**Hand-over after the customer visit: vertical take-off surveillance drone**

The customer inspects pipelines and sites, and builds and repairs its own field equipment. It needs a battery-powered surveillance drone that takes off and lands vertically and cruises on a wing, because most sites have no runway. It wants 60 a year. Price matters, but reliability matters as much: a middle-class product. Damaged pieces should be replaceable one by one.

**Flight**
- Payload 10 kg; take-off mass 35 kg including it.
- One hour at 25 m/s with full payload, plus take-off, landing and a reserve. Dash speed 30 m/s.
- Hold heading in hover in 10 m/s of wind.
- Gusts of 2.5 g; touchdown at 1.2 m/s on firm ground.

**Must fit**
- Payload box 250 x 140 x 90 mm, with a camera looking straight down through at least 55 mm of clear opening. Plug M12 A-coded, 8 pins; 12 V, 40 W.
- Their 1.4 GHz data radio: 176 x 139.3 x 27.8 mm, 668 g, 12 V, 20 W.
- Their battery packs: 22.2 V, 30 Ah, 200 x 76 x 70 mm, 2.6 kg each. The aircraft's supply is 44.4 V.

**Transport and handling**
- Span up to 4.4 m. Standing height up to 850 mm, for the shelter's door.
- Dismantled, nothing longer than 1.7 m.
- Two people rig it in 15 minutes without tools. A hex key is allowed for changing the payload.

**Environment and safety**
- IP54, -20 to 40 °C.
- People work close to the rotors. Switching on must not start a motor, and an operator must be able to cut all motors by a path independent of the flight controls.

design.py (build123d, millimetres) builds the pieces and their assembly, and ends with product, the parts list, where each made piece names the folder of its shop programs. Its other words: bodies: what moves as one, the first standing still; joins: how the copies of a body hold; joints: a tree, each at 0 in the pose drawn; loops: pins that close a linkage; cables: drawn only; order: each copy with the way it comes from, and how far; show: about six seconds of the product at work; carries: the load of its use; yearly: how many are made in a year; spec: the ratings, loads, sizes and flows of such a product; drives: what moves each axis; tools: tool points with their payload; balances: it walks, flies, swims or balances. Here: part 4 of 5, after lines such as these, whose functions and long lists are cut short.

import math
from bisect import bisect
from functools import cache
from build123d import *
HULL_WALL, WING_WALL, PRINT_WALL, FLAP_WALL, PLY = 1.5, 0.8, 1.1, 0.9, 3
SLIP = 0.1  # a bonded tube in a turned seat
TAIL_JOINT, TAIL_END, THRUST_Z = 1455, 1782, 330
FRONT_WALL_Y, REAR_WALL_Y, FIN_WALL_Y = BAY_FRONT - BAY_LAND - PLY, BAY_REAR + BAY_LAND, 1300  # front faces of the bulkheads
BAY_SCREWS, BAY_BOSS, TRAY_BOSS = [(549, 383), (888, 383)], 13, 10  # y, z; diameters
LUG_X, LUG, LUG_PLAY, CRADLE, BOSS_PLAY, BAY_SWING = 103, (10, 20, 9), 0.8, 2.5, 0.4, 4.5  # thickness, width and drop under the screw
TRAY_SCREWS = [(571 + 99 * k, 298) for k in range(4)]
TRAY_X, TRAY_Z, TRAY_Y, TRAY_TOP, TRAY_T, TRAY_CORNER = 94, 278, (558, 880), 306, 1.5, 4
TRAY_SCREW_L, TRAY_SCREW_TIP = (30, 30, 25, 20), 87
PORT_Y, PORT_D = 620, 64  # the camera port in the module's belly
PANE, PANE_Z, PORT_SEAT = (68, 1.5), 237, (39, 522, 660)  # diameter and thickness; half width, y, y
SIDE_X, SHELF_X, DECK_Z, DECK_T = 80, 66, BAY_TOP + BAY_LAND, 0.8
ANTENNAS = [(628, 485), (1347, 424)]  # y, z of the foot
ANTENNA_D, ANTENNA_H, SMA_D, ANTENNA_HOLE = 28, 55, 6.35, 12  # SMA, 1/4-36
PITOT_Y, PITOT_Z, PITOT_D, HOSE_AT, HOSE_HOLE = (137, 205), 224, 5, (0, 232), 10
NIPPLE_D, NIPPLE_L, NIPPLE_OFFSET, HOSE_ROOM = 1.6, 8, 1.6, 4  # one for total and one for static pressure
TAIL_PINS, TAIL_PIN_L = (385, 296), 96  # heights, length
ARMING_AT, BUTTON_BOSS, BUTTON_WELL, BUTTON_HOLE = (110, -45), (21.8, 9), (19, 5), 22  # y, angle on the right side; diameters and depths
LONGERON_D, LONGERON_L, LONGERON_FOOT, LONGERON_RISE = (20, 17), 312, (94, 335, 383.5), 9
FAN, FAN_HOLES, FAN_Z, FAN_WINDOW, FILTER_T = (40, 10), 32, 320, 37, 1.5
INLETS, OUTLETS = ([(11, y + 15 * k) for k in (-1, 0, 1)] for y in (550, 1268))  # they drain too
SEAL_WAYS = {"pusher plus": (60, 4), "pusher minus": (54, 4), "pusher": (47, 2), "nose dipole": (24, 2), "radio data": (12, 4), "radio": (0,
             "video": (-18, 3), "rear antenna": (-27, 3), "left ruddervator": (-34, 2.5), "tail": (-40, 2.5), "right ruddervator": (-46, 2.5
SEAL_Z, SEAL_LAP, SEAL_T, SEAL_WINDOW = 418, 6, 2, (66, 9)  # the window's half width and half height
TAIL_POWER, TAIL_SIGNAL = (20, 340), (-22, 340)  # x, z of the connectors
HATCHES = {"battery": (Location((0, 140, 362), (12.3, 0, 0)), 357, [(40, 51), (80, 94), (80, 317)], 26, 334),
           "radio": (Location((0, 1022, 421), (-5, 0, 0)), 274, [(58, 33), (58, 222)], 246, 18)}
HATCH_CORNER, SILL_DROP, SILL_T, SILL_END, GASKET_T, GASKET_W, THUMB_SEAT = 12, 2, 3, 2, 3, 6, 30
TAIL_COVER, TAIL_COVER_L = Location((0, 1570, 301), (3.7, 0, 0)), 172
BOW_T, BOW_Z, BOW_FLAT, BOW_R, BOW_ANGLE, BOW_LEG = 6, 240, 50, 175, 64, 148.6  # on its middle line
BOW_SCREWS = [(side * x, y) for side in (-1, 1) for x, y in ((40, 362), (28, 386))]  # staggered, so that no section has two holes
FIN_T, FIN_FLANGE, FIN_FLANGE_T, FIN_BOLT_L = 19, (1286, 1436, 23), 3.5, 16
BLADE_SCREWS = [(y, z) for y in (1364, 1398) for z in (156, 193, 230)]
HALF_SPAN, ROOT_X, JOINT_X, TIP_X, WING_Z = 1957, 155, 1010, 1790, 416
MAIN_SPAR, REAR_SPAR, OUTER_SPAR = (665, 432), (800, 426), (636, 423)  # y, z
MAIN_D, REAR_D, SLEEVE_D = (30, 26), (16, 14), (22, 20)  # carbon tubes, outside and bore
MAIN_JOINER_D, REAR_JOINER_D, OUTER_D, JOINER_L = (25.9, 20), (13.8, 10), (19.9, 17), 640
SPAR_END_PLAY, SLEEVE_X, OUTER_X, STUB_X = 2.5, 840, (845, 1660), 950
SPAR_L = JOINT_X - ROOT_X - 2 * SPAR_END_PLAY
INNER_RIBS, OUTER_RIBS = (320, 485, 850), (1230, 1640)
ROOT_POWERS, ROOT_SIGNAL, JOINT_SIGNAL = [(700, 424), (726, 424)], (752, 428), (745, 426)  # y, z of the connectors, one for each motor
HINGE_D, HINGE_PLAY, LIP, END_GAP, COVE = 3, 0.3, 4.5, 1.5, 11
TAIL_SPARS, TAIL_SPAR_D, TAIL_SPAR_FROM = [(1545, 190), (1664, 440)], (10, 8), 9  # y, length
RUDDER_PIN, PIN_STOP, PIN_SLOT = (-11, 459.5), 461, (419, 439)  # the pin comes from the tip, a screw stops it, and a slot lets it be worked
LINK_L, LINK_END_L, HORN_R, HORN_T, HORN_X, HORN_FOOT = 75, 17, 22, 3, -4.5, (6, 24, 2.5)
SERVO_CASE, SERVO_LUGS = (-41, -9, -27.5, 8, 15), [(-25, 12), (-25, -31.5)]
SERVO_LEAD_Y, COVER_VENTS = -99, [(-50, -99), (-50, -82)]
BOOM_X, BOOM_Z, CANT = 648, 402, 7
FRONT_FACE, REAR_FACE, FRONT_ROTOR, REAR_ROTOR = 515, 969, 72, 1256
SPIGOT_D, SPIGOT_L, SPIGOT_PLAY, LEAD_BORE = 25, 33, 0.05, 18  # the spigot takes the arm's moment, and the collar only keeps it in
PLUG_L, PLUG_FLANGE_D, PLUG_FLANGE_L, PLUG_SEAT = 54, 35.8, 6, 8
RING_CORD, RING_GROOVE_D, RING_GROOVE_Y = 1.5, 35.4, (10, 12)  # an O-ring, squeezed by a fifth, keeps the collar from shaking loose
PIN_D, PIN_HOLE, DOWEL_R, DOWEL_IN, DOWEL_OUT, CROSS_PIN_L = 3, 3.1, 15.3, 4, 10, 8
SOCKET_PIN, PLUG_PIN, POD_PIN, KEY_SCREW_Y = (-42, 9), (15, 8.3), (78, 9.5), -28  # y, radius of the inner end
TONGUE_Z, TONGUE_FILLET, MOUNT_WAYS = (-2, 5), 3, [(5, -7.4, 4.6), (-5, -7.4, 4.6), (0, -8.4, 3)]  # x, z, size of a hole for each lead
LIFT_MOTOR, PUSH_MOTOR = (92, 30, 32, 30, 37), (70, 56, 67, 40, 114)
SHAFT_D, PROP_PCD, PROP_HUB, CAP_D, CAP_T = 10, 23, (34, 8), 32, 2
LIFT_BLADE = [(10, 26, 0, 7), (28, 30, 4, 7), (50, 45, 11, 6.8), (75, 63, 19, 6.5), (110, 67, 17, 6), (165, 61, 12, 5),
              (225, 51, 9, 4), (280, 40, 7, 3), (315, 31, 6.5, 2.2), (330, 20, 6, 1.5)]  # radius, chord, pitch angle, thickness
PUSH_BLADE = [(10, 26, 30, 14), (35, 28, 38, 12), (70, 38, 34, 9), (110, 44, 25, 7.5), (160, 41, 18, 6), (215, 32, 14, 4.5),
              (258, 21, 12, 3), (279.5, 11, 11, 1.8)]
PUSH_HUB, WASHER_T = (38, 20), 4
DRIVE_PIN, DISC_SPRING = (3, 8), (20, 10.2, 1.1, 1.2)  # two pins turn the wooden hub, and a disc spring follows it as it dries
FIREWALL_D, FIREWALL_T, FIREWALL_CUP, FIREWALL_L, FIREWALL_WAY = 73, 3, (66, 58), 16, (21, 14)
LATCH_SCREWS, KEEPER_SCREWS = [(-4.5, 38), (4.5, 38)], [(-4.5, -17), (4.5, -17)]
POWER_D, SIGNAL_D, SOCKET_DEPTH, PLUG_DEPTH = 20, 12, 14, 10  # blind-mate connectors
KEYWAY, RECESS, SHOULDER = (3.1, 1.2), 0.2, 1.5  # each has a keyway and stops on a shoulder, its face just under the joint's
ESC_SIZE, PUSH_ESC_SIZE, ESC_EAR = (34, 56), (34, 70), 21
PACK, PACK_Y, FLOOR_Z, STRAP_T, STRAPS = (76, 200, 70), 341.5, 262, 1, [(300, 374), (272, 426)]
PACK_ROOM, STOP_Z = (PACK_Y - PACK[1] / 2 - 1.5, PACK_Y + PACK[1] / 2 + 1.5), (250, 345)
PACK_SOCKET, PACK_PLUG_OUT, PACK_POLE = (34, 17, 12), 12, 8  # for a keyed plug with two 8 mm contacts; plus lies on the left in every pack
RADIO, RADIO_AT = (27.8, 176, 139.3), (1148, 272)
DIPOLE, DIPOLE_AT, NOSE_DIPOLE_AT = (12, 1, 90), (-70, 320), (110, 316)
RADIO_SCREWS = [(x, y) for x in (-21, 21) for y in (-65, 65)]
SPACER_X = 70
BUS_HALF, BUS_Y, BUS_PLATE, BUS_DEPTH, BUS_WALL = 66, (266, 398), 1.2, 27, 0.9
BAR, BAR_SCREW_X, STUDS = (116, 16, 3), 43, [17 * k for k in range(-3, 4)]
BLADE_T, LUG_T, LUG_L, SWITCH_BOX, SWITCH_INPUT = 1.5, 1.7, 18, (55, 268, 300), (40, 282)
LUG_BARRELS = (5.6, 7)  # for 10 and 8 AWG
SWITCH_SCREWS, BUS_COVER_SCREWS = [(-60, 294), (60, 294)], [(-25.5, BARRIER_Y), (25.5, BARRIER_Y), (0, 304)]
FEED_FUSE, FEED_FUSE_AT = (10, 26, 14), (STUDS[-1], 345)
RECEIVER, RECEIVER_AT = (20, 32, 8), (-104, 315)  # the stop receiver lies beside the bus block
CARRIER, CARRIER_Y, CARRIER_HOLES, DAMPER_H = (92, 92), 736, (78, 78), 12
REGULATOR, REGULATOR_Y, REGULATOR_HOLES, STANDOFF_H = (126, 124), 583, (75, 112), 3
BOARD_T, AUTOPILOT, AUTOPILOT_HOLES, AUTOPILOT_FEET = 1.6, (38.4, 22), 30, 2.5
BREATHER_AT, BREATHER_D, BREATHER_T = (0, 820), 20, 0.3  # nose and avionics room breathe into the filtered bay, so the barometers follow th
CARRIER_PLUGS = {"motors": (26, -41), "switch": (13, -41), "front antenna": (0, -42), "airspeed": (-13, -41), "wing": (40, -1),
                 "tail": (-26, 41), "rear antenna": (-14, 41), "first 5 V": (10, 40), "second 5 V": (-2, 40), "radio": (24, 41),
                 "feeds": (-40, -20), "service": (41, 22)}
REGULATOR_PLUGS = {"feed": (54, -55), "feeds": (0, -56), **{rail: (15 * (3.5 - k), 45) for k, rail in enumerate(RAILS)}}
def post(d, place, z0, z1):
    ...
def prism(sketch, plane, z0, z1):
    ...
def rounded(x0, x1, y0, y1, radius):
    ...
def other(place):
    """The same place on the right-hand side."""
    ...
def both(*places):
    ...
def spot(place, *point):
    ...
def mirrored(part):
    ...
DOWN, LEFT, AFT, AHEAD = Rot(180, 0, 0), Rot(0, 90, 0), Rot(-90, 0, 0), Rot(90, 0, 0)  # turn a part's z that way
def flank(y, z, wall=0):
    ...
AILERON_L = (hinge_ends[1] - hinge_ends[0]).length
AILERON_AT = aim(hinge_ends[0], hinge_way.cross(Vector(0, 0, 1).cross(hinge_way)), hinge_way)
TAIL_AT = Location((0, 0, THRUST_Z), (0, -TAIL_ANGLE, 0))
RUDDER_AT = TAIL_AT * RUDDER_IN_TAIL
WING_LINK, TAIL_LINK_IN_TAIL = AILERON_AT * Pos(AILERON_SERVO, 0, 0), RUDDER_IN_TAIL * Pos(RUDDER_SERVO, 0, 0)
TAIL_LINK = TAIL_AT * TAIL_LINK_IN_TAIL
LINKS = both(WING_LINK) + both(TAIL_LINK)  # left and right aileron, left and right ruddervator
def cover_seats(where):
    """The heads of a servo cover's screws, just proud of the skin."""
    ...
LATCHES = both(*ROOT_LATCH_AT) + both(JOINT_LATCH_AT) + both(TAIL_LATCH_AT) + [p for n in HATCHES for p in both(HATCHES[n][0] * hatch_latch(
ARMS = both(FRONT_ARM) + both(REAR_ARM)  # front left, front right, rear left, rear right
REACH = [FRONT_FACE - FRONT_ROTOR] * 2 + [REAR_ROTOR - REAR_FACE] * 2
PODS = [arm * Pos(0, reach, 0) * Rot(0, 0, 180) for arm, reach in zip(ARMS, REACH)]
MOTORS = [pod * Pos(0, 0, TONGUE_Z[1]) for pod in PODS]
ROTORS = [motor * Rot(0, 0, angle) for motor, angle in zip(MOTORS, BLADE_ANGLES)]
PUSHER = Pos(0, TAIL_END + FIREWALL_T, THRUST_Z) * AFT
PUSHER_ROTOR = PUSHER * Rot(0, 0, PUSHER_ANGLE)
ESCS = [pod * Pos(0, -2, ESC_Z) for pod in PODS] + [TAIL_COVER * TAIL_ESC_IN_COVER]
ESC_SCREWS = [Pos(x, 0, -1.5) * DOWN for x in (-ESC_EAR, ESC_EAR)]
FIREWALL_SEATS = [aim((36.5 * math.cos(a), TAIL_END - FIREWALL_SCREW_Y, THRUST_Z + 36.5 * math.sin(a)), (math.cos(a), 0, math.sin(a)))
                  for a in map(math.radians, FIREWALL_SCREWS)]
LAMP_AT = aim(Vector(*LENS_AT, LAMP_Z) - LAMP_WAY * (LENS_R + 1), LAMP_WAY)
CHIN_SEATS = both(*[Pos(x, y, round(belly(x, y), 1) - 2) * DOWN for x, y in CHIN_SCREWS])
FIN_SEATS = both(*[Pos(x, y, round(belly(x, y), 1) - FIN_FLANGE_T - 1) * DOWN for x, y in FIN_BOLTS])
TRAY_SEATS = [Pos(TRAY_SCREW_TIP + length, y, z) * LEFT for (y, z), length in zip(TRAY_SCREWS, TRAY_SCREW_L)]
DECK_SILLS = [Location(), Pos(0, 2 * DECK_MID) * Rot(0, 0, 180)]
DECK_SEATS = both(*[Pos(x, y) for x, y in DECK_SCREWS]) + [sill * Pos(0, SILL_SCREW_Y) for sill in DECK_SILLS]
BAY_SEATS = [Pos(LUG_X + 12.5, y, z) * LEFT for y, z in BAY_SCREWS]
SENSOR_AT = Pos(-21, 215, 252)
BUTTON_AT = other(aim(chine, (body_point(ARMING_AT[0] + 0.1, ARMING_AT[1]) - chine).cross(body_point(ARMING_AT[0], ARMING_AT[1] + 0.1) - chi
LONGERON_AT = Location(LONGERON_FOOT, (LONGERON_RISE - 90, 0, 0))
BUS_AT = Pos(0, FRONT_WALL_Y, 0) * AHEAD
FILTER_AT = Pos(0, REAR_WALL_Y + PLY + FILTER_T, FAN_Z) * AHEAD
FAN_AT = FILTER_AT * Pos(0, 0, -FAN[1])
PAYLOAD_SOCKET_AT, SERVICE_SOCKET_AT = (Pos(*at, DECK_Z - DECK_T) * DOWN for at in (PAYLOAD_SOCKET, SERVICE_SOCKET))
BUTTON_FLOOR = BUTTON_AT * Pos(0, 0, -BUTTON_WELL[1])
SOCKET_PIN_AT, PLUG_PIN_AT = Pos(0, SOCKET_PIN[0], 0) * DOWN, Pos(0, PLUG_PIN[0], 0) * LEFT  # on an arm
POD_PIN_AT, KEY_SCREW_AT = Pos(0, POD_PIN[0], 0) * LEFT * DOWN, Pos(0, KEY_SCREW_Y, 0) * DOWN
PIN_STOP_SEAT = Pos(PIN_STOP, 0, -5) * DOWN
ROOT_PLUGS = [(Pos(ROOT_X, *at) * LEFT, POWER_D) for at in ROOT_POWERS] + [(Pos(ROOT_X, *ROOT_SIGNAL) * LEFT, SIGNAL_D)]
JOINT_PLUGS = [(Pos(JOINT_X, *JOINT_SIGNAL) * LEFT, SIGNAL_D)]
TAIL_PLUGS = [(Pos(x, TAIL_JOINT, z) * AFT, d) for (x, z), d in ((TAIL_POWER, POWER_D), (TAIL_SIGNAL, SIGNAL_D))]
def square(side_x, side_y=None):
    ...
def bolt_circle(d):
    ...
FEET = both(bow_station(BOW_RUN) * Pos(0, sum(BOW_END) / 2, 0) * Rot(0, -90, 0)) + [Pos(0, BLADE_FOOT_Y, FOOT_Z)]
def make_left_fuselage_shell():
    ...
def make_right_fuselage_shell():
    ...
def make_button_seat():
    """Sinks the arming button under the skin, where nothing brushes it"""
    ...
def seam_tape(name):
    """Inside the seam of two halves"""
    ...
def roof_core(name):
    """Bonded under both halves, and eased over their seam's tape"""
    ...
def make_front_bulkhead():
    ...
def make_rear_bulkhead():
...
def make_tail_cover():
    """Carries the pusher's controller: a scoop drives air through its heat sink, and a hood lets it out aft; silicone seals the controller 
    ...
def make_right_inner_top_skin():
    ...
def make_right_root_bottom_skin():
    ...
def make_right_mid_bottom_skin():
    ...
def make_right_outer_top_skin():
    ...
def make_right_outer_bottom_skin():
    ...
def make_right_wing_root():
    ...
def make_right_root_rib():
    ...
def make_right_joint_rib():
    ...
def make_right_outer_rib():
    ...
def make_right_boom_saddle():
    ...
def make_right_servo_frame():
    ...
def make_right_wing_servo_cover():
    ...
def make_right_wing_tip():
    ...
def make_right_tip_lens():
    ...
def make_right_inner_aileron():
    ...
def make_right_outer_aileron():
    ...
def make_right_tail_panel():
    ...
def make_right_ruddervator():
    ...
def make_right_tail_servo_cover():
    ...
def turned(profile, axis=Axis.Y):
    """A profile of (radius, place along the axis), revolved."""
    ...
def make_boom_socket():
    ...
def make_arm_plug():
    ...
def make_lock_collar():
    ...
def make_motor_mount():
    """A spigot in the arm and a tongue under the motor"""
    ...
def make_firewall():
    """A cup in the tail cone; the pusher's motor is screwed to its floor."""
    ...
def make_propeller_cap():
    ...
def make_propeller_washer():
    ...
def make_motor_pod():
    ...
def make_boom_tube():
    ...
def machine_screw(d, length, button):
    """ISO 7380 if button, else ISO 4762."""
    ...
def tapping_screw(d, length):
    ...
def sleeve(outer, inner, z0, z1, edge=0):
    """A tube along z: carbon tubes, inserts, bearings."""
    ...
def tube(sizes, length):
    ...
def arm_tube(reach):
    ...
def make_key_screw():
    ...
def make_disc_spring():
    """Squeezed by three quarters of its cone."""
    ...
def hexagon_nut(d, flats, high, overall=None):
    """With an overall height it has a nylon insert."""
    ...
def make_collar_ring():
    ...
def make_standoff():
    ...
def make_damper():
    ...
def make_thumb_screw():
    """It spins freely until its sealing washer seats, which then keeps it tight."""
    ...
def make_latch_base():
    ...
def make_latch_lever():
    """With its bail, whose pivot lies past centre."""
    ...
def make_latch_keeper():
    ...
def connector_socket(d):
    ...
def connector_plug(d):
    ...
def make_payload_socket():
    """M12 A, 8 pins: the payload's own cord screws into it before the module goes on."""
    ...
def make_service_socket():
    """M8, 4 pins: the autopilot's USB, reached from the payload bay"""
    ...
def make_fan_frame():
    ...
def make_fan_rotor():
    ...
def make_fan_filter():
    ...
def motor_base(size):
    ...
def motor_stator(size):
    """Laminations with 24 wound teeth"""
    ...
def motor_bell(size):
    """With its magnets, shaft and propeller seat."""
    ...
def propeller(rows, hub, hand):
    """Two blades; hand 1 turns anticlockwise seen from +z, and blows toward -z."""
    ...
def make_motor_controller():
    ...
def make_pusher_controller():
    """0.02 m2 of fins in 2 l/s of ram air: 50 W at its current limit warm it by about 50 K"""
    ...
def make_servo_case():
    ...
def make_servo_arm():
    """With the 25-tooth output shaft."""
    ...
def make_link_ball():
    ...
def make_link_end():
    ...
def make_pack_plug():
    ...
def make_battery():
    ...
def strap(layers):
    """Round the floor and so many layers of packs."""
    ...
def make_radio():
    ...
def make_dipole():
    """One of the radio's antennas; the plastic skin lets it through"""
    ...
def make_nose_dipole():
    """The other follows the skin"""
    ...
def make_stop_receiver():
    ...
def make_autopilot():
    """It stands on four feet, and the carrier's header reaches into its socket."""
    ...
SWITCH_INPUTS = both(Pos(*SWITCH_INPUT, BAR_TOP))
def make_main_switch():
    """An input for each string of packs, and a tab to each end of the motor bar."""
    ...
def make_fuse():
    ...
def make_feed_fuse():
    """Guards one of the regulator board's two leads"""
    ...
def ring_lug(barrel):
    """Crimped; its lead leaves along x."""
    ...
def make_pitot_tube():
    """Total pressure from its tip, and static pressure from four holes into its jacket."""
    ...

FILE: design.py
def make_arming_button():
    return turned([(0, -20), (6, -20), (6, 0), (7, 0), (7, 1.5), (4.5, 1.5), (4.5, 3.5), (0, 3.5)], Axis.Z)


def make_button_nut():
    with BuildPart() as nut:
        with BuildSketch():
            RegularPolygon(7, 6, major_radius=False)
            Circle(6, mode=Mode.SUBTRACT)
        extrude(amount=-2)
    return nut.part


def make_antenna():
    with BuildPart() as antenna:
        Cylinder(ANTENNA_D / 2, ANTENNA_H, align=(Align.CENTER, Align.CENTER, Align.MIN))
        fillet(antenna.edges().sort_by(Axis.Z)[-1], 3)
        add(post(SMA_D, Pos(), 0, 7), mode=Mode.SUBTRACT)
    return antenna.part


def make_antenna_socket():
    return turned([(0, -12), (3.95, -12), (3.95, 0), (SMA_D / 2, 0), (SMA_D / 2, 6), (0, 6)], Axis.Z)


def make_airspeed_sensor():
    with BuildPart() as sensor:
        add(prism(rounded(-10, 10, -12, 12, 2), Plane.XY, 0, 10))
        add([post(NIPPLE_D, Pos(3, y), 10, 15) for y in (-6, -1)])
    return sensor.part


def make_lamp():
    return turned([(0, -2), (5, -2), (5, 2), (3, 2), (2.6, 4), (1.4, 5.2), (0, 5.5)], Axis.Z)


# ================================================================ where the copies go
CARRIER_AT, REGULATOR_AT = Pos(0, CARRIER_Y, DECK_Z + DAMPER_H), Pos(0, REGULATOR_Y, DECK_Z + STANDOFF_H)
CABLE_SEAL_AT = Pos(0, REAR_WALL_Y + PLY + SEAL_T, SEAL_Z) * AHEAD
DAMPERS = [Pos(x, CARRIER_Y + y, DECK_Z) for x, y in square(*CARRIER_HOLES)]
STANDOFFS = [Pos(x, REGULATOR_Y + y, DECK_Z) for x, y in square(*REGULATOR_HOLES)]
SILLS = [at * Pos(0, 0, -SILL_DROP) for at, *_ in HATCHES.values()]
THUMBS = [at * Pos(0, thumb) for at, *_, thumb in HATCHES.values()]
PACKS = [Pos(side * (PACK[0] / 2 + 0.25), PACK_Y, FLOOR_Z + level * (PACK[2] + STRAP_T)) for level in (0, 1) for side in (1, -1)]
PACK_PLUGS = [pack * Pos(0, -PACK[1] / 2, PACK[2] / 2) for pack in PACKS]
POWER_JOINTS = both(ROOT_PLUGS[0][0]) + [TAIL_PLUGS[0][0]] + [arm * Pos(0, -SPIGOT_L, 0) * AFT for arm in ARMS] + both(ROOT_PLUGS[1][0])
SIGNAL_JOINTS = both(ROOT_PLUGS[2][0]) + [TAIL_PLUGS[1][0]] + both(JOINT_PLUGS[0][0])
ON_BAR, ON_BLADE, UPWARD = Pos(0, 0, BAR[2]), Pos(0, 0, BLADE_T), Rot(0, 0, 90)
MOTOR_LUGS = [at * ON_BLADE * UPWARD for at in OUTPUTS] + [at * ON_BAR * UPWARD for at in MINUS_STUDS[1:-1]]
PACK_LUGS = SWITCH_INPUTS[:1] + [MINUS_STUDS[-1] * ON_BAR] + [at * Rot(0, 0, 180) for at in (SWITCH_INPUTS[1], MINUS_STUDS[0] * ON_BAR)]
FEED_FUSES = both(Pos(*FEED_FUSE_AT, BUS_PLATE))
CROSS_PINS = [place * at * Pos(0, 0, pin[1]) for places, at, pin in ((ARMS, SOCKET_PIN_AT, SOCKET_PIN), (ARMS, PLUG_PIN_AT, PLUG_PIN), (PODS, POD_PIN_AT, POD_PIN)) for place in places]
ON_PUSHER_HUB = PUSHER_ROTOR * Pos(0, 0, PUSH_MOTOR[2] + PUSH_HUB[1])
SERVOS = [link * Pos(0, -LINK_L, 0) for link in LINKS]
LINK_PINS = [link * Pos(0, y, -HORN_R) for link in LINKS for y in (-LINK_L, 0)]
LINK_ENDS = [pin * Rot(0, 0, 180 * (k % 2)) for k, pin in enumerate(LINK_PINS)]
INBOARD = [1, -1, 1, -1]  # a servo's case lies toward the fuselage
WEB_AT = AILERON_AT * Pos(0, -COVE - PLY / 2, 0)
TAIL_SPAR_AT = [both(TAIL_AT * Pos(TAIL_SPAR_FROM, y, 0) * LEFT) for y, _ in TAIL_SPARS]
# Not bonded: the inner wing keeps it in, and it draws out once the panel is off. It ends 3 short of its hole, since the wing shrinks in the cold
AILERON_PIN = (-54.7, AILERON_L + 14)

# The seat of each screw's head; its z points away from the work. Machine screws that have no lock nut are set with thread locker
SCREWS = {
    "Latch screw": [p * Pos(x, y, 0.8) for p in LATCHES for x, y in LATCH_SCREWS],
    "Keeper screw": [p * Pos(x, y, 0.8) for p in LATCHES for x, y in KEEPER_SCREWS],
    "Cover screw": both(*[WING_LINK * s for s in cover_seats("wing")]),
    "Tail servo cover screw": both(*[TAIL_LINK * s for s in cover_seats("tail")]),
    "Servo screw": [servo * Pos(way * x, y, -1) * DOWN for servo, way in zip(SERVOS, INBOARD) for x, y in SERVO_LUGS],
    "Link screw": [pin * Pos(3 * INBOARD[k // 2], 0, 0) * Rot(0, 90 * INBOARD[k // 2], 0) for k, pin in enumerate(LINK_PINS)],
    "Controller screw": [esc * s for esc in ESCS for s in ESC_SCREWS],
    "Motor screw": [pod * Pos(x, y, TONGUE_Z[0]) * DOWN for pod in PODS for x, y in bolt_circle(LIFT_MOTOR[3])],
    "Propeller screw": [rotor * Pos(x, y, LIFT_MOTOR[2] + PROP_HUB[1] + CAP_T) for rotor in ROTORS for x, y in bolt_circle(PROP_PCD)],
    "Pusher screw": [PUSHER * Pos(x, y, -4) * DOWN for x, y in bolt_circle(PUSH_MOTOR[3])],
    "Firewall screw": FIREWALL_SEATS,
    "Tail cover screw": [TAIL_COVER * s for s in TAIL_COVER_SEATS],
    "Chin screw": CHIN_SEATS,
    "Fin bolt": FIN_SEATS,
    "Leg screw": [Pos(6, y, z) * LEFT for y, z in BLADE_SCREWS],
    "Bow bolt": [Pos(x, y, BOW_Z - BOW_T / 2) * DOWN for x, y in BOW_SCREWS],
    "Module screw": both(*BAY_SEATS),
    "Long tray screw": both(*TRAY_SEATS[:2]), "Middle tray screw": both(TRAY_SEATS[2]), "Short tray screw": both(TRAY_SEATS[3]),
    "Tray nut": both(*[Pos(TRAY_X - TRAY_T, y, z) * LEFT * DOWN for y, z in TRAY_SCREWS]),
    "Deck screw": [seat * Pos(0, 0, DECK_Z - DECK_T) * DOWN for seat in DECK_SEATS],
    "Bar screw": [BUS_AT * bar * Pos(x, 0, BAR[2]) for bar in BARS for x in (-BAR_SCREW_X, BAR_SCREW_X)],
    "Terminal bolt": [BUS_AT * at * ON_BAR * ON_BLADE for at in MOTOR_STUDS] + [BUS_AT * at * Pos(0, 0, LUG_T) for at in MOTOR_LUGS + PACK_LUGS[1::2]],
    "Switch bolt": [BUS_AT * at * Pos(0, 0, LUG_T) for at in SWITCH_INPUTS],
    "Switch screw": [BUS_AT * Pos(*at, 8.5) for at in SWITCH_SCREWS],
    "Bus cover screw": [BUS_AT * Pos(*at, BUS_DEPTH) for at in BUS_COVER_SCREWS],
    "Fan screw": [FILTER_AT * Pos(*at, FILTER_T + PLY) for at in square(FAN_HOLES)],
    "Fan nut": [FAN_AT * Pos(*at) * DOWN for at in square(FAN_HOLES)],
    "Key screw": [arm * KEY_SCREW_AT * Pos(0, 0, POWER_D / 2 - KEYWAY[1] + 3) for arm in ARMS],
    "Stop screw": both(RUDDER_AT * PIN_STOP_SEAT),
    "Post screw": [p * Pos(0, 0, -DECK_T) * DOWN for p in DAMPERS],
    "Board screw": [p * Pos(0, 0, DAMPER_H + BOARD_T) for p in DAMPERS],
    "Standoff screw": [p * Pos(0, 0, -DECK_T) * DOWN for p in STANDOFFS],
    "Board nut": [p * Pos(0, 0, STANDOFF_H + BOARD_T) for p in STANDOFFS],
    "Autopilot screw": [CARRIER_AT * Pos(x, y) * DOWN for x, y in square(AUTOPILOT_HOLES)],
    "Radio screw": [Pos(x, RADIO_AT[0] + y, RADIO_AT[1] + 2) for x, y in RADIO_SCREWS],
    "Thumb screw": [p * Pos(0, 0, THUMB_SEAT) for p in THUMBS],
    "Bow insert": [Pos(x, y, BOW_Z + BOW_T / 2) * DOWN for x, y in BOW_SCREWS],
    "Module insert": [Pos(LUG_X - LUG_PLAY, y, z) * LEFT for y, z in BAY_SCREWS] + [other(Pos(LUG_X, y, z) * LEFT) for y, z in BAY_SCREWS],
    "Fin insert": [s * Pos(0, 0, -FIN_BOLT_L) * DOWN for s in FIN_SEATS],
    "Hatch insert": [p * Pos(0, 0, -SILL_DROP) for p in THUMBS],
    "Deck insert": [seat * Pos(0, 0, DECK_Z) * DOWN for seat in DECK_SEATS],
}


def copies(part, places):
    return [place * part for place in places]


def across(at, x0):
    """For a tube along the span that begins at x0."""
    return Pos(x0, *at) * LEFT


if __name__ == "__main__":
    small_tapping, large_tapping = tapping_screw(2.2, 6.5), tapping_screw(2.9, 9.5)
    insert, datum = sleeve(5, 4, -8, 0), Location()
    assembly = Compound(children=[
        datum * make_left_fuselage_shell(),  # Left fuselage shell-1
        datum * make_right_fuselage_shell(),  # Right fuselage shell-1
        datum * make_front_bulkhead(),  # Front bulkhead-1
        datum * make_rear_bulkhead(),  # Rear bulkhead-1
        datum * make_fin_bulkhead(),  # Fin bulkhead-1
        datum * make_tail_frame(),  # Tail frame-1
        datum * make_left_side_frame(),  # Left side frame-1
        datum * make_right_side_frame(),  # Right side frame-1
        datum * make_leg_saddle(),  # Leg saddle-1
        *copies(tube(LONGERON_D, LONGERON_L), both(LONGERON_AT)),  # Longeron
        datum * seam_tape("Nose back tape"),  # Nose back tape-1
        datum * seam_tape("Nose keel tape"),  # Nose keel tape-1
        datum * seam_tape("Front keel tape"),  # Front keel tape-1
        datum * seam_tape("Spine tape"),  # Spine tape-1
        datum * seam_tape("Rear spine tape"),  # Rear spine tape-1
        datum * seam_tape("Rear keel tape"),  # Rear keel tape-1
        datum * seam_tape("Tail spine tape"),  # Tail spine tape-1
        datum * seam_tape("Module tape"),  # Module tape-1
        datum * roof_core("Roof core"),  # Roof core-1
        datum * roof_core("Shoulder core"),  # Shoulder core-1
        datum * make_bay_seal(),  # Bay seal-1
        CABLE_SEAL_AT * make_cable_seal(),  # Cable seal-1
        datum * make_battery_floor(),  # Battery floor-1
        datum * make_battery_stop(),  # Battery stop-1
        *copies(make_battery_spacer(), both(Pos(SPACER_X, 0, 0))),  # Battery spacer
        *copies(make_deck_sill(), DECK_SILLS),  # Deck sill
        Pos(0, 0, DECK_Z) * make_deck_gasket(),  # Deck gasket-1
        HATCHES["battery"][0] * make_battery_sill(),  # Battery sill-1
        HATCHES["radio"][0] * make_radio_sill(),  # Radio sill-1
        SILLS[0] * make_battery_gasket(),  # Battery gasket-1
        SILLS[1] * make_radio_gasket(),  # Radio gasket-1
        HATCHES["battery"][0] * make_battery_hatch(),  # Battery hatch-1
        HATCHES["radio"][0] * make_radio_hatch(),  # Radio hatch-1
        datum * make_chin_frame(),  # Chin frame-1
        datum * make_chin_cover(),  # Chin cover-1
        datum * make_radio_seat(),  # Radio seat-1
        datum * make_fin_seat(),  # Fin seat-1
        datum * make_ventral_fin(),  # Ventral fin-1
        datum * make_rear_leg(),  # Rear leg-1
        datum * make_front_bow(),  # Front bow-1
        *copies(make_foot(), FEET),  # Foot
        datum * make_front_antenna_base(),  # Front antenna base-1
        datum * make_rear_antenna_base(),  # Rear antenna base-1
        *copies(make_antenna(), [Pos(0, *at) for at in ANTENNAS]),  # Antenna
        *copies(make_antenna_socket(), [Pos(0, *at) for at in ANTENNAS]),  # Antenna socket
        Pos(0, PITOT_Y[0], PITOT_Z) * AFT * make_pitot_tube(),  # Pitot tube-1
        SENSOR_AT * make_airspeed_sensor(),  # Airspeed sensor-1
        *copies(make_battery(), PACKS),  # Battery
        *copies(make_pack_plug(), PACK_PLUGS),  # Pack plug
        *copies(strap(1), [Pos(0, y, 0) for y in STRAPS[0]]),  # Short strap
        *copies(strap(2), [Pos(0, y, 0) for y in STRAPS[1]]),  # Long strap
        Pos(0, *RADIO_AT) * make_radio(),  # Radio-1
        Pos(DIPOLE_AT[0], REAR_WALL_Y + PLY, DIPOLE_AT[1]) * make_dipole(),  # Dipole-1
        datum * make_nose_dipole(),  # Nose dipole-1
        FAN_AT * make_fan_frame(),  # Fan frame-1
        FAN_AT * make_fan_rotor(),  # Fan rotor-1
        FILTER_AT * make_fan_filter(),  # Fan filter-1
        datum * filter_pad(INLETS),  # Inlet filter-1
        datum * filter_pad(OUTLETS),  # Outlet filter-1
        datum * make_button_seat(),  # Button seat-1
        BUTTON_FLOOR * make_arming_button(),  # Arming button-1
        BUTTON_AT * Pos(0, 0, -BUTTON_BOSS[1]) * make_button_nut(),  # Button nut-1
        datum * make_left_module_shell(),  # Left module shell-1
        datum * make_right_module_shell(),  # Right module shell-1
        datum * make_port_seat(),  # Port seat-1
        Pos(0, PORT_Y, PANE_Z) * make_port_pane(),  # Port pane-1
        datum * make_module_front_wall(),  # Module front wall-1
        datum * make_module_rear_wall(),  # Module rear wall-1
        datum * make_left_module_liner(),  # Left module liner-1
        datum * make_right_module_liner(),  # Right module liner-1
        datum * make_payload_tray(),  # Payload tray-1
        datum * make_deck(),  # Deck-1
        Pos(*BREATHER_AT, DECK_Z) * make_breather(),  # Breather-1
        PAYLOAD_SOCKET_AT * make_payload_socket(),  # Payload socket-1
        PAYLOAD_SOCKET_AT * Pos(0, 0, -DECK_T) * DOWN * hexagon_nut(16, 19, 3),  # Payload socket nut-1
        SERVICE_SOCKET_AT * make_service_socket(),  # Service socket-1
        SERVICE_SOCKET_AT * Pos(0, 0, -DECK_T) * DOWN * hexagon_nut(8, 10, 2.5),  # Service socket nut-1
        BUS_AT * make_bus_block(),  # Bus block-1
        BUS_AT * make_bus_cover(),  # Bus cover-1
        *copies(make_bus_bar(), [BUS_AT * at for at in BARS]),  # Bus bar
        BUS_AT * make_main_switch(),  # Main switch-1
        BUS_AT * Pos(*RECEIVER_AT) * make_stop_receiver(),  # Stop receiver-1
        *copies(make_fuse(), [BUS_AT * at for at in FUSES]),  # Fuse
        *copies(make_feed_fuse(), [BUS_AT * at for at in FEED_FUSES]),  # Feed fuse
        *copies(ring_lug(LUG_BARRELS[0]), [BUS_AT * at for at in MOTOR_LUGS]),  # Motor lug
        *copies(ring_lug(LUG_BARRELS[1]), [BUS_AT * at for at in PACK_LUGS]),  # Pack lug
        *copies(make_damper(), DAMPERS),  # Damper
        *copies(make_standoff(), STANDOFFS),  # Standoff
        CARRIER_AT * make_carrier_board(),  # Carrier board-1
        REGULATOR_AT * make_regulator_board(),  # Regulator board-1
        Pos(0, REGULATOR_Y, DECK_Z) * make_gap_filler(),  # Gap filler-1
        CARRIER_AT * Pos(0, 0, BOARD_T) * make_autopilot(),  # Autopilot-1
        across(MAIN_SPAR, -JOINER_L / 2) * tube(MAIN_JOINER_D, JOINER_L),  # Main joiner-1
        across(REAR_SPAR, -JOINER_L / 2) * tube(REAR_JOINER_D, JOINER_L),  # Rear joiner-1
        *copies(connector_socket(POWER_D), POWER_JOINTS),  # Power socket
        *copies(connector_plug(POWER_D), POWER_JOINTS),  # Power plug
        *copies(connector_socket(SIGNAL_D), SIGNAL_JOINTS),  # Signal socket
        *copies(connector_plug(SIGNAL_D), SIGNAL_JOINTS),  # Signal plug
        datum * make_left_wing_root(),  # Left wing root-1
        datum * make_right_wing_root(),  # Right wing root-1
        datum * make_left_inner_top_skin(),  # Left inner top skin-1
        datum * make_right_inner_top_skin(),  # Right inner top skin-1
        datum * make_left_root_bottom_skin(),  # Left root bottom skin-1
        datum * make_right_root_bottom_skin(),  # Right root bottom skin-1
        datum * make_left_mid_bottom_skin(),  # Left mid bottom skin-1
        datum * make_right_mid_bottom_skin(),  # Right mid bottom skin-1
        datum * make_left_root_rib(),  # Left root rib-1
        datum * make_right_root_rib(),  # Right root rib-1
        datum * make_left_boom_saddle(),  # Left boom saddle-1
        datum * make_right_boom_saddle(),  # Right boom saddle-1
        datum * make_left_joint_rib(),  # Left joint rib-1
        datum * make_right_joint_rib(),  # Right joint rib-1
        datum * make_left_outer_top_skin(),  # Left outer top skin-1
        datum * make_right_outer_top_skin(),  # Right outer top skin-1
        datum * make_left_outer_bottom_skin(),  # Left outer bottom skin-1
        datum * make_right_outer_bottom_skin(),  # Right outer bottom skin-1
        datum * core("root top"),  # Left root top core-1
        datum * mirrored(core("root top")),  # Right root top core-1
        datum * core("mid top"),  # Left mid top core-1
        datum * mirrored(core("mid top")),  # Right mid top core-1
        datum * core("outer top"),  # Left outer top core-1
        datum * mirrored(core("outer top")),  # Right outer top core-1
        datum * core("root bottom"),  # Left root bottom core-1
        datum * mirrored(core("root bottom")),  # Right root bottom core-1
        datum * core("mid bottom"),  # Left mid bottom core-1
        datum * mirrored(core("mid bottom")),  # Right mid bottom core-1
        datum * core("outer bottom"),  # Left outer bottom core-1
        datum * mirrored(core("outer bottom")),  # Right outer bottom core-1
        datum * foam_wedge("root"),  # Left root wedge-1
        datum * mirrored(foam_wedge("root")),  # Right root wedge-1
        datum * foam_wedge("mid"),  # Left mid wedge-1
        datum * mirrored(foam_wedge("mid")),  # Right mid wedge-1
        datum * foam_nose("root"),  # Left root nose-1
        datum * mirrored(foam_nose("root")),  # Right root nose-1
        datum * foam_nose("mid"),  # Left mid nose-1
        datum * mirrored(foam_nose("mid")),  # Right mid nose-1
        datum * foam_nose("outer"),  # Left outer nose-1
        datum * mirrored(foam_nose("outer")),  # Right outer nose-1
        datum * nose_tape("root"),  # Left root tape-1
        datum * mirrored(nose_tape("root")),  # Right root tape-1
        datum * nose_tape("mid"),  # Left mid tape-1
        datum * mirrored(nose_tape("mid")),  # Right mid tape-1
        datum * nose_tape("outer"),  # Left outer tape-1
        datum * mirrored(nose_tape("outer")),  # Right outer tape-1
        datum * make_left_outer_rib(),  # Left outer rib-1
        datum * make_right_outer_rib(),  # Right outer rib-1
        WING_LINK * make_left_servo_frame(),  # Left servo frame-1

        other(WING_LINK) * make_right_servo_frame(),  # Right servo frame-1
        WING_LINK * make_left_wing_servo_cover(),  # Left wing servo cover-1
        other(WING_LINK) * make_right_wing_servo_cover(),  # Right wing servo cover-1
        datum * make_left_wing_tip(),  # Left wing tip-1
        datum * make_right_wing_tip(),  # Right wing tip-1
        datum * make_left_tip_lens(),  # Left tip lens-1
        datum * make_right_tip_lens(),  # Right tip lens-1
        AILERON_AT * make_left_inner_aileron(),  # Left inner aileron-1
        other(AILERON_AT) * make_right_inner_aileron(),  # Right inner aileron-1
        AILERON_AT * make_left_outer_aileron(),  # Left outer aileron-1
        other(AILERON_AT) * make_right_outer_aileron(),  # Right outer aileron-1
        TAIL_AT * make_left_tail_panel(),  # Left tail panel-1
        other(TAIL_AT) * make_right_tail_panel(),  # Right tail panel-1
        RUDDER_AT * make_left_ruddervator(),  # Left ruddervator-1
        other(RUDDER_AT) * make_right_ruddervator(),  # Right ruddervator-1
        TAIL_LINK * make_left_tail_servo_cover(),  # Left tail servo cover-1
        other(TAIL_LINK) * make_right_tail_servo_cover(),  # Right tail servo cover-1
        *copies(make_rib_1(), both(Pos(INNER_RIBS[0], 0, 0))),  # Rib 1
        *copies(make_rib_2(), both(Pos(INNER_RIBS[1], 0, 0))),  # Rib 2
        *copies(make_rib_3(), both(Pos(INNER_RIBS[2], 0, 0))),  # Rib 3
        *copies(make_rib_4(), both(Pos(OUTER_RIBS[0], 0, 0))),  # Rib 4
        *copies(make_rib_5(), both(Pos(OUTER_RIBS[1], 0, 0))),  # Rib 5
        *copies(make_aileron_web(), [WEB_AT, other(WEB_AT) * Rot(0, 0, 180)]),  # Aileron web
        *copies(tube(MAIN_D, SPAR_L), both(across(MAIN_SPAR, ROOT_X + SPAR_END_PLAY))),  # Main spar
        *copies(tube(REAR_D, SPAR_L), both(across(REAR_SPAR, ROOT_X + SPAR_END_PLAY))),  # Rear spar
        *copies(tube(SLEEVE_D, JOINT_X - SLEEVE_X - 1), both(across(OUTER_SPAR, SLEEVE_X + 0.5))),  # Spar sleeve
        *copies(tube(OUTER_D, OUTER_X[1] - OUTER_X[0]), both(across(OUTER_SPAR, OUTER_X[0]))),  # Outer spar
        *copies(tube(REAR_JOINER_D, TAIL_PIN_L), both(across(REAR_SPAR, STUB_X)) + [Pos(0, TAIL_JOINT - TAIL_PIN_L / 2, z) * AFT for z in TAIL_PINS]),  # Locating tube
        *copies(sleeve(HINGE_D, 0, *AILERON_PIN, 0.3), both(AILERON_AT * LEFT)),  # Aileron pin
        *copies(make_lamp(), both(LAMP_AT)[:1]),  # Red lamp
        *copies(make_lamp(), both(LAMP_AT)[1:]),  # Green lamp
        *copies(make_boom_tube(), both(Pos(BOOM_X, 0, BOOM_Z))),  # Boom tube
        *copies(make_boom_socket(), ARMS),  # Boom socket
        *copies(make_arm_plug(), ARMS),  # Arm plug
        *copies(make_lock_collar(), ARMS),  # Lock collar
        *copies(make_collar_ring(), [arm * Pos(0, sum(RING_GROOVE_Y) / 2, 0) * AFT for arm in ARMS]),  # Collar ring
        *copies(sleeve(PIN_D, 0, 0, DOWEL_IN + DOWEL_OUT, 0.3), [arm * Pos(0, -DOWEL_OUT, DOWEL_R) * AFT for arm in ARMS]),  # Arm dowel
        *copies(sleeve(PIN_D, 0, 0, CROSS_PIN_L, 0.3), CROSS_PINS),  # Cross pin
        *copies(arm_tube(REACH[0]), [arm * Pos(0, PLUG_SEAT, 0) * AFT for arm in ARMS[:2]]),  # Front arm
        *copies(arm_tube(REACH[2]), [arm * Pos(0, PLUG_SEAT, 0) * AFT for arm in ARMS[2:]]),  # Rear arm
        *copies(make_motor_mount(), PODS),  # Motor mount
        *copies(make_motor_pod(), PODS),  # Motor pod
        *copies(make_motor_controller(), ESCS[:-1]),  # Motor controller
        ESCS[-1] * make_pusher_controller(),  # Pusher controller-1
        *copies(motor_base(LIFT_MOTOR), MOTORS),  # Lift motor base
        *copies(motor_stator(LIFT_MOTOR), MOTORS),  # Lift motor stator
        *copies(sleeve(22, SHAFT_D + 0.04, 0, 6, 0.3), [m * Pos(0, 0, z) for m in MOTORS for z in (1, LIFT_MOTOR[1] - 13.5)]),  # Lift motor bearing
        *copies(motor_bell(LIFT_MOTOR), ROTORS),  # Lift motor bell
        *copies(propeller(LIFT_BLADE, PROP_HUB, -1), [ROTORS[k] * Pos(0, 0, LIFT_MOTOR[2]) for k in (0, 3)]),  # Clockwise propeller
        *copies(propeller(LIFT_BLADE, PROP_HUB, 1), [ROTORS[k] * Pos(0, 0, LIFT_MOTOR[2]) for k in (1, 2)]),  # Anticlockwise propeller
        *copies(make_propeller_cap(), [rotor * Pos(0, 0, LIFT_MOTOR[2] + PROP_HUB[1]) for rotor in ROTORS]),  # Propeller cap
        datum * make_tail_cone(),  # Tail cone-1
        TAIL_COVER * make_tail_cover(),  # Tail cover-1
        *copies(tube(TAIL_SPAR_D, TAIL_SPARS[0][1]), TAIL_SPAR_AT[0]),  # Tail stub
        *copies(tube(TAIL_SPAR_D, TAIL_SPARS[1][1]), TAIL_SPAR_AT[1]),  # Tail spar
        *copies(sleeve(HINGE_D, 0, *RUDDER_PIN, 0.3), both(RUDDER_AT * LEFT)),  # Ruddervator pin
        PUSHER * make_firewall(),  # Firewall-1
        PUSHER * motor_base(PUSH_MOTOR),  # Pusher motor base-1
        PUSHER * motor_stator(PUSH_MOTOR),  # Pusher motor stator-1
        *copies(sleeve(22, SHAFT_D + 0.04, 0, 6, 0.3), [PUSHER * Pos(0, 0, z) for z in (1, PUSH_MOTOR[1] - 13.5)]),  # Pusher motor bearing
        PUSHER_ROTOR * motor_bell(PUSH_MOTOR),  # Pusher motor bell-1
        ON_PUSHER_HUB * DOWN * propeller(PUSH_BLADE, PUSH_HUB, -1),  # Pusher propeller-1
        ON_PUSHER_HUB * make_propeller_washer(),  # Propeller washer-1
        ON_PUSHER_HUB * Pos(0, 0, WASHER_T) * make_disc_spring(),  # Disc spring-1
        ON_PUSHER_HUB * Pos(0, 0, WASHER_T + DISC_SPRING[3]) * hexagon_nut(SHAFT_D, 16, 8.4, 11.4),  # Propeller nut-1
        *copies(make_servo_case(), [servo * Rot(0, 90 - 90 * way, 0) for servo, way in zip(SERVOS, INBOARD)]),  # Servo case
        *copies(make_servo_arm(), [servo * Rot(0, 0, 90 - 90 * way) for servo, way in zip(SERVOS, INBOARD)]),  # Servo arm
        *copies(make_link_ball(), LINK_PINS),  # Link ball
        *copies(make_link_end(), LINK_ENDS),  # Link end
        *copies(hexagon_nut(3, 5.5, 1.5), [end * Pos(0, LINK_END_L, 0) * AFT for end in LINK_ENDS]),  # Jam nut
        *copies(sleeve(3, 0, 20 - LINK_L, 0, 0.3), [link * Pos(0, -10, -HORN_R) * AFT for link in LINKS]),  # Push rod
        *copies(make_horn(), [link * Pos(way * HORN_X, 0, 0) for link, way in zip(LINKS, INBOARD)]),  # Horn
        *copies(make_latch_base(), LATCHES),  # Latch base
        *copies(make_latch_lever(), LATCHES),  # Latch lever
        *copies(make_latch_keeper(), LATCHES),  # Latch keeper
        *copies(small_tapping, SCREWS["Latch screw"]),  # Latch screw
        *copies(small_tapping, SCREWS["Keeper screw"]),  # Keeper screw
        *copies(small_tapping, SCREWS["Cover screw"]),  # Cover screw
        *copies(small_tapping, SCREWS["Tail servo cover screw"]),  # Tail servo cover screw
        *copies(small_tapping, SCREWS["Servo screw"]),  # Servo screw
        *copies(small_tapping, SCREWS["Controller screw"]),  # Controller screw
        *copies(small_tapping, SCREWS["Switch screw"]),  # Switch screw
        *copies(tapping_screw(2.2, 9.5), SCREWS["Chin screw"]),  # Chin screw
        *copies(tapping_screw(2.2, 9.5), SCREWS["Tail cover screw"]),  # Tail cover screw
        *copies(machine_screw(3, 5, 1), SCREWS["Deck screw"]),  # Deck screw
        *copies(large_tapping, SCREWS["Bar screw"]),  # Bar screw
        *copies(large_tapping, SCREWS["Radio screw"]),  # Radio screw
        *copies(small_tapping, SCREWS["Bus cover screw"]),  # Bus cover screw
        *copies(tapping_screw(2.2, 9.5), SCREWS["Stop screw"]),  # Stop screw
        *copies(make_key_screw(), SCREWS["Key screw"]),  # Key screw
        *copies(machine_screw(3, 20, 1), SCREWS["Fan screw"]),  # Fan screw
        *copies(hexagon_nut(3, 5.5, 2.4, 4), SCREWS["Fan nut"]),  # Fan nut
        *copies(machine_screw(3, 5, 1), SCREWS["Post screw"]),  # Post screw
        *copies(machine_screw(3, 5, 1), SCREWS["Board screw"]),  # Board screw
        *copies(machine_screw(3, 10, 1), SCREWS["Standoff screw"]),  # Standoff screw
        *copies(hexagon_nut(3, 5.5, 2.4, 4), SCREWS["Board nut"]),  # Board nut
        *copies(machine_screw(3, 8, 1), SCREWS["Firewall screw"]),  # Firewall screw
        *copies(machine_screw(3, 10, 1), SCREWS["Link screw"]),  # Link screw
        *copies(machine_screw(3, 10, 1), SCREWS["Leg screw"]),  # Leg screw
        *copies(machine_screw(3, TRAY_SCREW_L[0], 1), SCREWS["Long tray screw"]),  # Long tray screw
        *copies(machine_screw(3, TRAY_SCREW_L[2], 1), SCREWS["Middle tray screw"]),  # Middle tray screw
        *copies(machine_screw(3, TRAY_SCREW_L[3], 1), SCREWS["Short tray screw"]),  # Short tray screw
        *copies(hexagon_nut(3, 5.5, 2.4, 4), SCREWS["Tray nut"]),  # Tray nut
        *copies(machine_screw(4, FIN_BOLT_L, 1), SCREWS["Fin bolt"]),  # Fin bolt
        *copies(machine_screw(4, 20, 1), SCREWS["Module screw"]),  # Module screw
        *copies(machine_screw(5, 10, 1), SCREWS["Terminal bolt"]),  # Terminal bolt
        *copies(hexagon_nut(5, 8, 4.7), [BUS_AT * terminal * DOWN for terminal in TERMINALS]),  # Terminal nut
        *copies(machine_screw(5, 8, 1), SCREWS["Switch bolt"]),  # Switch bolt
        *copies(machine_screw(5, 16, 1), SCREWS["Bow bolt"]),  # Bow bolt
        *copies(machine_screw(2.5, 6, 0), SCREWS["Autopilot screw"]),  # Autopilot screw
        *copies(machine_screw(3, 16, 0), SCREWS["Propeller screw"]),  # Propeller screw
        *copies(machine_screw(4, 10, 0), SCREWS["Pusher screw"]),  # Pusher screw
        *copies(machine_screw(4, 14, 0), SCREWS["Motor screw"]),  # Motor screw
        *copies(make_thumb_screw(), SCREWS["Thumb screw"]),  # Thumb screw
        *copies(sleeve(6, 5, -8, 0), SCREWS["Bow insert"]),  # Bow insert
        *copies(insert, SCREWS["Module insert"]),  # Module insert
        *copies(insert, SCREWS["Fin insert"]),  # Fin insert
        *copies(insert, SCREWS["Hatch insert"]),  # Hatch insert
        *copies(sleeve(4, 3, -4, 0), SCREWS["Deck insert"]),  # Deck insert
    ])


# ================================================================ wiring
def route(points, radius):
    """Along a polyline whose corners are rounded."""
    points = [Vector(p) for p in points]
    ways = [(b - a).normalized() for a, b in zip(points, points[1:])]
    run = [(points[0], ways[0])]
    for corner, a, b in zip(points[1:], ways, ways[1:]):
        turn = math.radians(a.get_angle(b))
        lead = max(radius * math.tan(turn / 2), 2)
        run += [(corner - a * lead, a), (corner + b * lead, b)]
    run.append((points[-1], ways[-1]))
    return [["frame", [round(v, 2) for v in p], [round(v, 4) for v in way]] for p, way in run]


def wire(d, colour, *points, place=Location(), twin=False):
    """One lead, and with twin the same on the right-hand side."""
    points = [spot(place, *p) for p in points]
    runs = [points, [Vector(-p.X, p.Y, p.Z) for p in points]] if twin else [points]
    return [{"d": d, "finish": f"{colour} rubber", "through": route(run, 3.2 * d)} for run in runs]


def loom(cores, *points, **where):
    """Leads side by side; cores: diameter, colour, offset."""
    leads, points = [], [Vector(p) for p in points]
    for d, colour, shift in cores:
        run = [p + Vector(shift) for p in points]
        for end, before in ((0, 1), (-1, -2)):
            way = (points[end] - points[before]).normalized()
            run[end] -= way * way.dot(Vector(shift))
        leads += wire(d, colour, *run, **where)
    return leads


BENT_CORES = [(4, "red", (1.6, 1.6, 1.6)), (4, "black", (-1.6, -1.6, -1.6)), (2, "white", (0, 4.6, -4.6))]
FLAT_CORES = [(4, "red", (2.1, 0, -0.8)), (4, "black", (-2.1, 0, -0.8)), (2, "white", (0, 0, 2.7))]
ARM_CORES = [(d, colour, (x, 0, z - MOUNT_WAYS[0][1])) for (x, z, _), (d, colour, _) in zip(MOUNT_WAYS, FLAT_CORES)]
PHASES = [(4, colour, (x, 0, 0)) for x, colour in ((-4.2, "yellow"), (0, "blue"), (4.2, "orange"))]
SERVO_CORES = [(1.4, "red", (0.7, 0.7, 0.7)), (1.4, "black", (-0.7, -0.7, -0.7)), (1.4, "orange", (1.1, -1.1, 0))]
CARRIER_TOP, REGULATOR_TOP = (at.position.Z + BOARD_T for at in (CARRIER_AT, REGULATOR_AT))
SOCKET_BACK, PLUG_BACK = ROOT_X - SOCKET_DEPTH, ROOT_X + PLUG_DEPTH
TAIL_FRONT, TAIL_BACK = TAIL_JOINT - SOCKET_DEPTH, TAIL_JOINT + PLUG_DEPTH


def on_bus(*point):
    return spot(BUS_AT, *point)


def lug_end(lug, barrel):
    return spot(BUS_AT * lug, LUG_L, 0, barrel / 2 + SLIP)


def pack_pole(plug, pole, turn_y):
    """Out of a pack's plug, into the nose; pole: 1 plus, -1 minus."""
    x, y, z = spot(plug, PACK_POLE * pole, -PACK_PLUG_OUT, 0)
    return [(x, y, z), (x, turn_y, z)]


def pack_string(k):
    """The lower pack's plus goes to the switch, its minus to the upper pack's plus, and that pack's minus to the bar; the leads lie beside the packs."""
    lower, upper, lane = PACK_PLUGS[k], PACK_PLUGS[k + 2], (LANE_X, -LANE_X)[k]
    leads = wire(5, "orange", *pack_pole(lower, -1, PACK_LINK_Y), *pack_pole(upper, 1, PACK_LINK_Y)[::-1])
    for colour, plug, pole, z, lug in (("red", lower, 1, 296, PACK_LUGS[2 * k]), ("black", upper, -1, 304, PACK_LUGS[2 * k + 1])):
        end = lug_end(lug, LUG_BARRELS[1])
        leads += wire(5, colour, *pack_pole(plug, pole, PACK_LOOP_Y), (lane, PACK_LOOP_Y, z), (lane, PACK_ROOM[1] - 15, z), (lane, end.Y, end.Z), end)
    return leads


def side_lane(side, x, z):
    """A thin lead from the nose, over the packs' leads and beside them."""
    return [(side * (x - 8), PACK_LOOP_Y - 8, z + 14), (side * x, PACK_ROOM[0] - 12, z), (side * x, PACK_ROOM[1] - 23, z)]


def over_bus(side):
    """On from there, over the bus block to the front bulkhead's window."""
    return [(side * x, y, z) for x, y, z in ((86, 445, 350), (76, 452, 400), (43, 462, 414))]


def motor_leads(stud, lane, *ways, twin=True):
    """Minus and plus from a stud, through the bulkhead and along the roof; each then goes its way."""
    leads = []
    for colour, lug, bend, height, way in zip(("black", "red"), (MOTOR_LUGS[stud + 4], MOTOR_LUGS[stud - 1]), (404, 406), ROOF_Z, ways):
        x, y, z = lug_end(lug, LUG_BARRELS[0])
        leads += wire(4, colour, (x, y, z), (x, y, bend), (x, 548, height - 3.5), (lane, 606, height), (lane, way[0][1], height), *way[1:], twin=twin)
    return leads


def wing_leads(stud, lane, y, z):
    return motor_leads(stud, lane, *[[(lane, y + dy), (lane, y + dy, z), (SOCKET_BACK, y + dy, z)] for dy in (-4, 4)])


def carrier_plug(name, *heights, dx=0):
    """From a plug on the carrier board straight up."""
    x, y = CARRIER_PLUGS[name]
    return [(x + dx, CARRIER_Y + y, z) for z in (CARRIER_TOP, *heights)]


def regulator_plug(name, *heights, dx=0):
    x, y = REGULATOR_PLUGS[name]
    return [(x + dx, REGULATOR_Y + y, z) for z in (REGULATOR_TOP, *heights)]


def rail(name, y, dx=0):
    """From a rail's plug up to the roof, and aft."""
    start, corner = regulator_plug(name, RAIL_Z, dx=dx)
    return [start, corner, (corner[0], y, RAIL_Z)]


def on_cover(*point):
    return spot(TAIL_COVER, *point)


def through_seal(name, end=966):
    return [(SEAL_WAYS[name][0], y, SEAL_Z) for y in (922, end)]


def service_loop(name):
    """Through the rear bulkhead, and down and up behind it: slack to lower the deck."""
    return through_seal(name) + [(SEAL_WAYS[name][0], y, SEAL_Z - drop) for y, drop in ((966, 45), (994, 45), (994, 5))]


def to_tail(name, dx, dz):
    return [*service_loop(name), (SEAL_WAYS[name][0] + 4, 1060, 366 + dz), (-36 + 2 * dx, 1300, 346 + dz), (TAIL_SIGNAL[0] + dx, 1400, TAIL_SIGNAL[1] + dz), (TAIL_SIGNAL[0] + dx, TAIL_FRONT, TAIL_SIGNAL[1] + dz)]


RADIO_FRONT, PAYLOAD_BACK, NOSE_DIPOLE_X = RADIO_AT[0] - RADIO[1] / 2, spot(PAYLOAD_SOCKET_AT, 0, 0, -19).Z, flank(*NOSE_DIPOLE_AT, HULL_WALL + DIPOLE[1])
PACK_LINK_Y, PACK_LOOP_Y, LANE_X, ROOF_Z, RAIL_Z = 206, 198, 87, (450, 455), 452
FEED_X, FEED_Y, FEED_TOP = *FEED_FUSE_AT, BUS_PLATE + FEED_FUSE[2]

# Supply rails
#   44.4 V, 145 A in hover, 390 A with all five motors at their peak: two strings of two 6S packs, each with 120 A plugs and 8 AWG -> main switch (400 A) -> motor bar
#       -> for each motor an 80 A fuse, a pair of 10 AWG leads, its own connectors and a 120 A controller -> three phases. No brakes or encoders.
#       A lift motor takes 36 A in hover and 79 A at 6000 rpm. The pusher's controller is set to a limit of 75 A, which is 4 N m.
#   44.4 V ahead of the main switch -> two 7.5 A feed fuses -> a diode each on the regulator board, so that neither string feeds the other, or a short in its lead.
#       The plugs' resistors precharge the board, and 660 uF and a suppressor keep it under 60 V. Each rail has its own fuse, 5 A converter and, by voltage, kind of plug:
#       7.4 V, 4 A peak, for each servo (an aileron's also feeds the tip lamp); twice 5 V, 1 A, either of which carries the autopilot, receivers and
#       airspeed sensor; 12 V, 2 A, for radio and fan; 12 V, 4 A, for the payload.
# Signals, at the carrier board: five controllers (white leads, through the power connectors), four servos and two lamps (through the signal connectors),
#   two antennas, whose receivers give the heading from their 719 baseline, airspeed sensor, radio, both feeds' voltages, USB to the service socket.
#   The payload's video goes straight to the radio.
# Any of three holds the main switch on: each pole of the arming button, on a lead of its own, and the autopilot while it is armed. So an open contact, a broken lead or
#   a reset cuts nothing. None of the three closes it: that takes a start pulse from the stop receiver, sent from outside the rotors' reach while the button is on.
#   The receiver's outputs rest in a reset, so that neither closes nor opens the switch. After a stop it stays open until the next start pulse.
#   The autopilot is armed and disarmed by radio, with nobody near. A stop overrides all three and cuts
#   all five motors; it comes from the autopilot, or from the stop receiver, which the switch feeds and which needs neither autopilot nor radio.
# The fuses are reached through the battery hatch. Only plugs go to the deck: with the payload module off it is lowered, unplugged and taken out.
cables = [
    *pack_string(0), *pack_string(1),
    *wing_leads(5, 73, *ROOT_POWERS[0]), *wing_leads(4, 67, *ROOT_POWERS[1]),
    *[lead for k, (y, z) in enumerate(ROOT_POWERS) for lead in
      wire(2, "white", *carrier_plug("motors", z + 6 + 4 * k, dx=2.5 - 2.5 * k), (56, y, z + 6), (SOCKET_BACK, y, z + 6), twin=True)],
    *wire(3, "grey", *carrier_plug("wing", ROOT_SIGNAL[1]), (58, ROOT_SIGNAL[0] - 2, ROOT_SIGNAL[1]), (SOCKET_BACK, ROOT_SIGNAL[0] - 2, ROOT_SIGNAL[1]), twin=True),
    *wire(2.5, "red", *rail("left aileron", ROOT_SIGNAL[0] + 2), *[(x, ROOT_SIGNAL[0] + 2, ROOT_SIGNAL[1]) for x in (REGULATOR_PLUGS["left aileron"][0], SOCKET_BACK)], twin=True),
    # each inner wing: to both couplings, and on to the outer panel
    *[lead for (y, z), end in zip(ROOT_POWERS, (FRONT_FACE + SPIGOT_L + SOCKET_DEPTH, REAR_FACE - SPIGOT_L - SOCKET_DEPTH)) for lead in
      loom(BENT_CORES, (PLUG_BACK, y, z), (BOOM_X, y, 430), (BOOM_X, y, BOOM_Z), (BOOM_X, end, BOOM_Z), twin=True)],
    *wire(4, "grey", (PLUG_BACK, *ROOT_SIGNAL), (JOINT_X - SOCKET_DEPTH, *JOINT_SIGNAL), twin=True),
    *loom(SERVO_CORES, (JOINT_X + PLUG_DEPTH, 747, 426), (1100, 747, 426), spot(WING_LINK, -130, SERVO_LEAD_Y, 0), spot(WING_LINK, SERVO_CASE[0], SERVO_LEAD_Y, 0), twin=True),
    *loom(SERVO_CORES[:2], (JOINT_X + PLUG_DEPTH, 743, 426), (1080, 743, 426), (1310, 658, 424), (1700, 660, 424), (1820, 672, 420), spot(LAMP_AT, 0, 0, -16), spot(LAMP_AT, 0, 0, -2), twin=True),
    # each arm: to its controller, and on to the motor
    *[lead for pod, reach in zip(PODS, REACH) for lead in
      loom(ARM_CORES, (0, reach + SPIGOT_L - PLUG_DEPTH, 0), (0, 130, 0), *[(0, y, MOUNT_WAYS[0][1]) for y in (104, 44)], (0, 33, -11), (0, ESC_SIZE[1] / 2 - 2, -11), place=pod)],
    *[lead for pod in PODS for lead in loom(PHASES, (0, -ESC_SIZE[1] / 2 - 2, -10), (0, -43, -10), (0, -43, TONGUE_Z[1]), place=pod)],
    # to the tail
    *motor_leads(3, 61, *[[(61, 740), *through_seal(name), (38 + dx, 1060, 372), (37 + dx, 1300, 346), (TAIL_POWER[0] + dx, 1400, TAIL_POWER[1]), (TAIL_POWER[0] + dx, TAIL_FRONT, TAIL_POWER[1])]
                          for name, dx in (("pusher minus", -4), ("pusher plus", 4))], twin=False),
    *wire(2, "white", *carrier_plug("motors", 440, dx=-2.5), (45, 760, 440), (45, 820, 440), *through_seal("pusher"), (29, 1060, 378), (28, 1300, 351),
          (TAIL_POWER[0], 1400, 346), (TAIL_POWER[0], TAIL_FRONT, 346)),
    *wire(2.5, "grey", *carrier_plug("tail", 444), (-38, 860, 444), *to_tail("tail", 0, 2)),
    *wire(2.5, "red", *rail("right ruddervator", 790), (-46, 860, 444), *to_tail("right ruddervator", -1.6, -1)),
    *wire(2.5, "red", *rail("left ruddervator", 790), (-33, 850, RAIL_Z), *to_tail("left ruddervator", 1.6, -1)),
    *loom(FLAT_CORES, (TAIL_POWER[0], TAIL_BACK, 340), (TAIL_POWER[0], 1490, 340), (4, 1540, 312), (0, 1580, 312), on_cover(0, 36, -4), on_cover(0, (TAIL_COVER_L - PUSH_ESC_SIZE[1]) / 2, -4)),
    *loom(PHASES, on_cover(0, (TAIL_COVER_L + PUSH_ESC_SIZE[1]) / 2, -4), on_cover(0, 136, -4), (0, 1745, THRUST_Z + FIREWALL_WAY[0]), (0, TAIL_END + FIREWALL_T, THRUST_Z + FIREWALL_WAY[0])),
    *[lead for side in (1, -1) for lead in
      loom(SERVO_CORES, (TAIL_SIGNAL[0] + 2 * side, TAIL_BACK, 340), (TAIL_SIGNAL[0] + 2 * side, 1485, 340), (2 * side, 1530, 356), (2 * side, 1565, 354),
           *[(side * p.X, p.Y, p.Z) for p in (spot(TAIL_AT, 14, TAIL_LEAD_Y, 0), spot(TAIL_LINK, SERVO_CASE[0], SERVO_LEAD_Y, 0))])],
    # avionics
    *wire(2, "red", (SWITCH_INPUT[0] + 10, SWITCH_INPUT[1] + 3, 21), (FEED_X, 300, 23.5), (FEED_X, FEED_Y - 8, 23.5), (FEED_X, FEED_Y - 8, FEED_TOP), place=BUS_AT, twin=True),
    *wire(2, "red", on_bus(FEED_X + 1.5, FEED_Y + 8, FEED_TOP), on_bus(FEED_X + 1.5, FEED_Y + 8, 22), on_bus(FEED_X + 1.5, 416, 22), (56, 500, 418), *regulator_plug("feed", 436, dx=2.5)[::-1], twin=True),
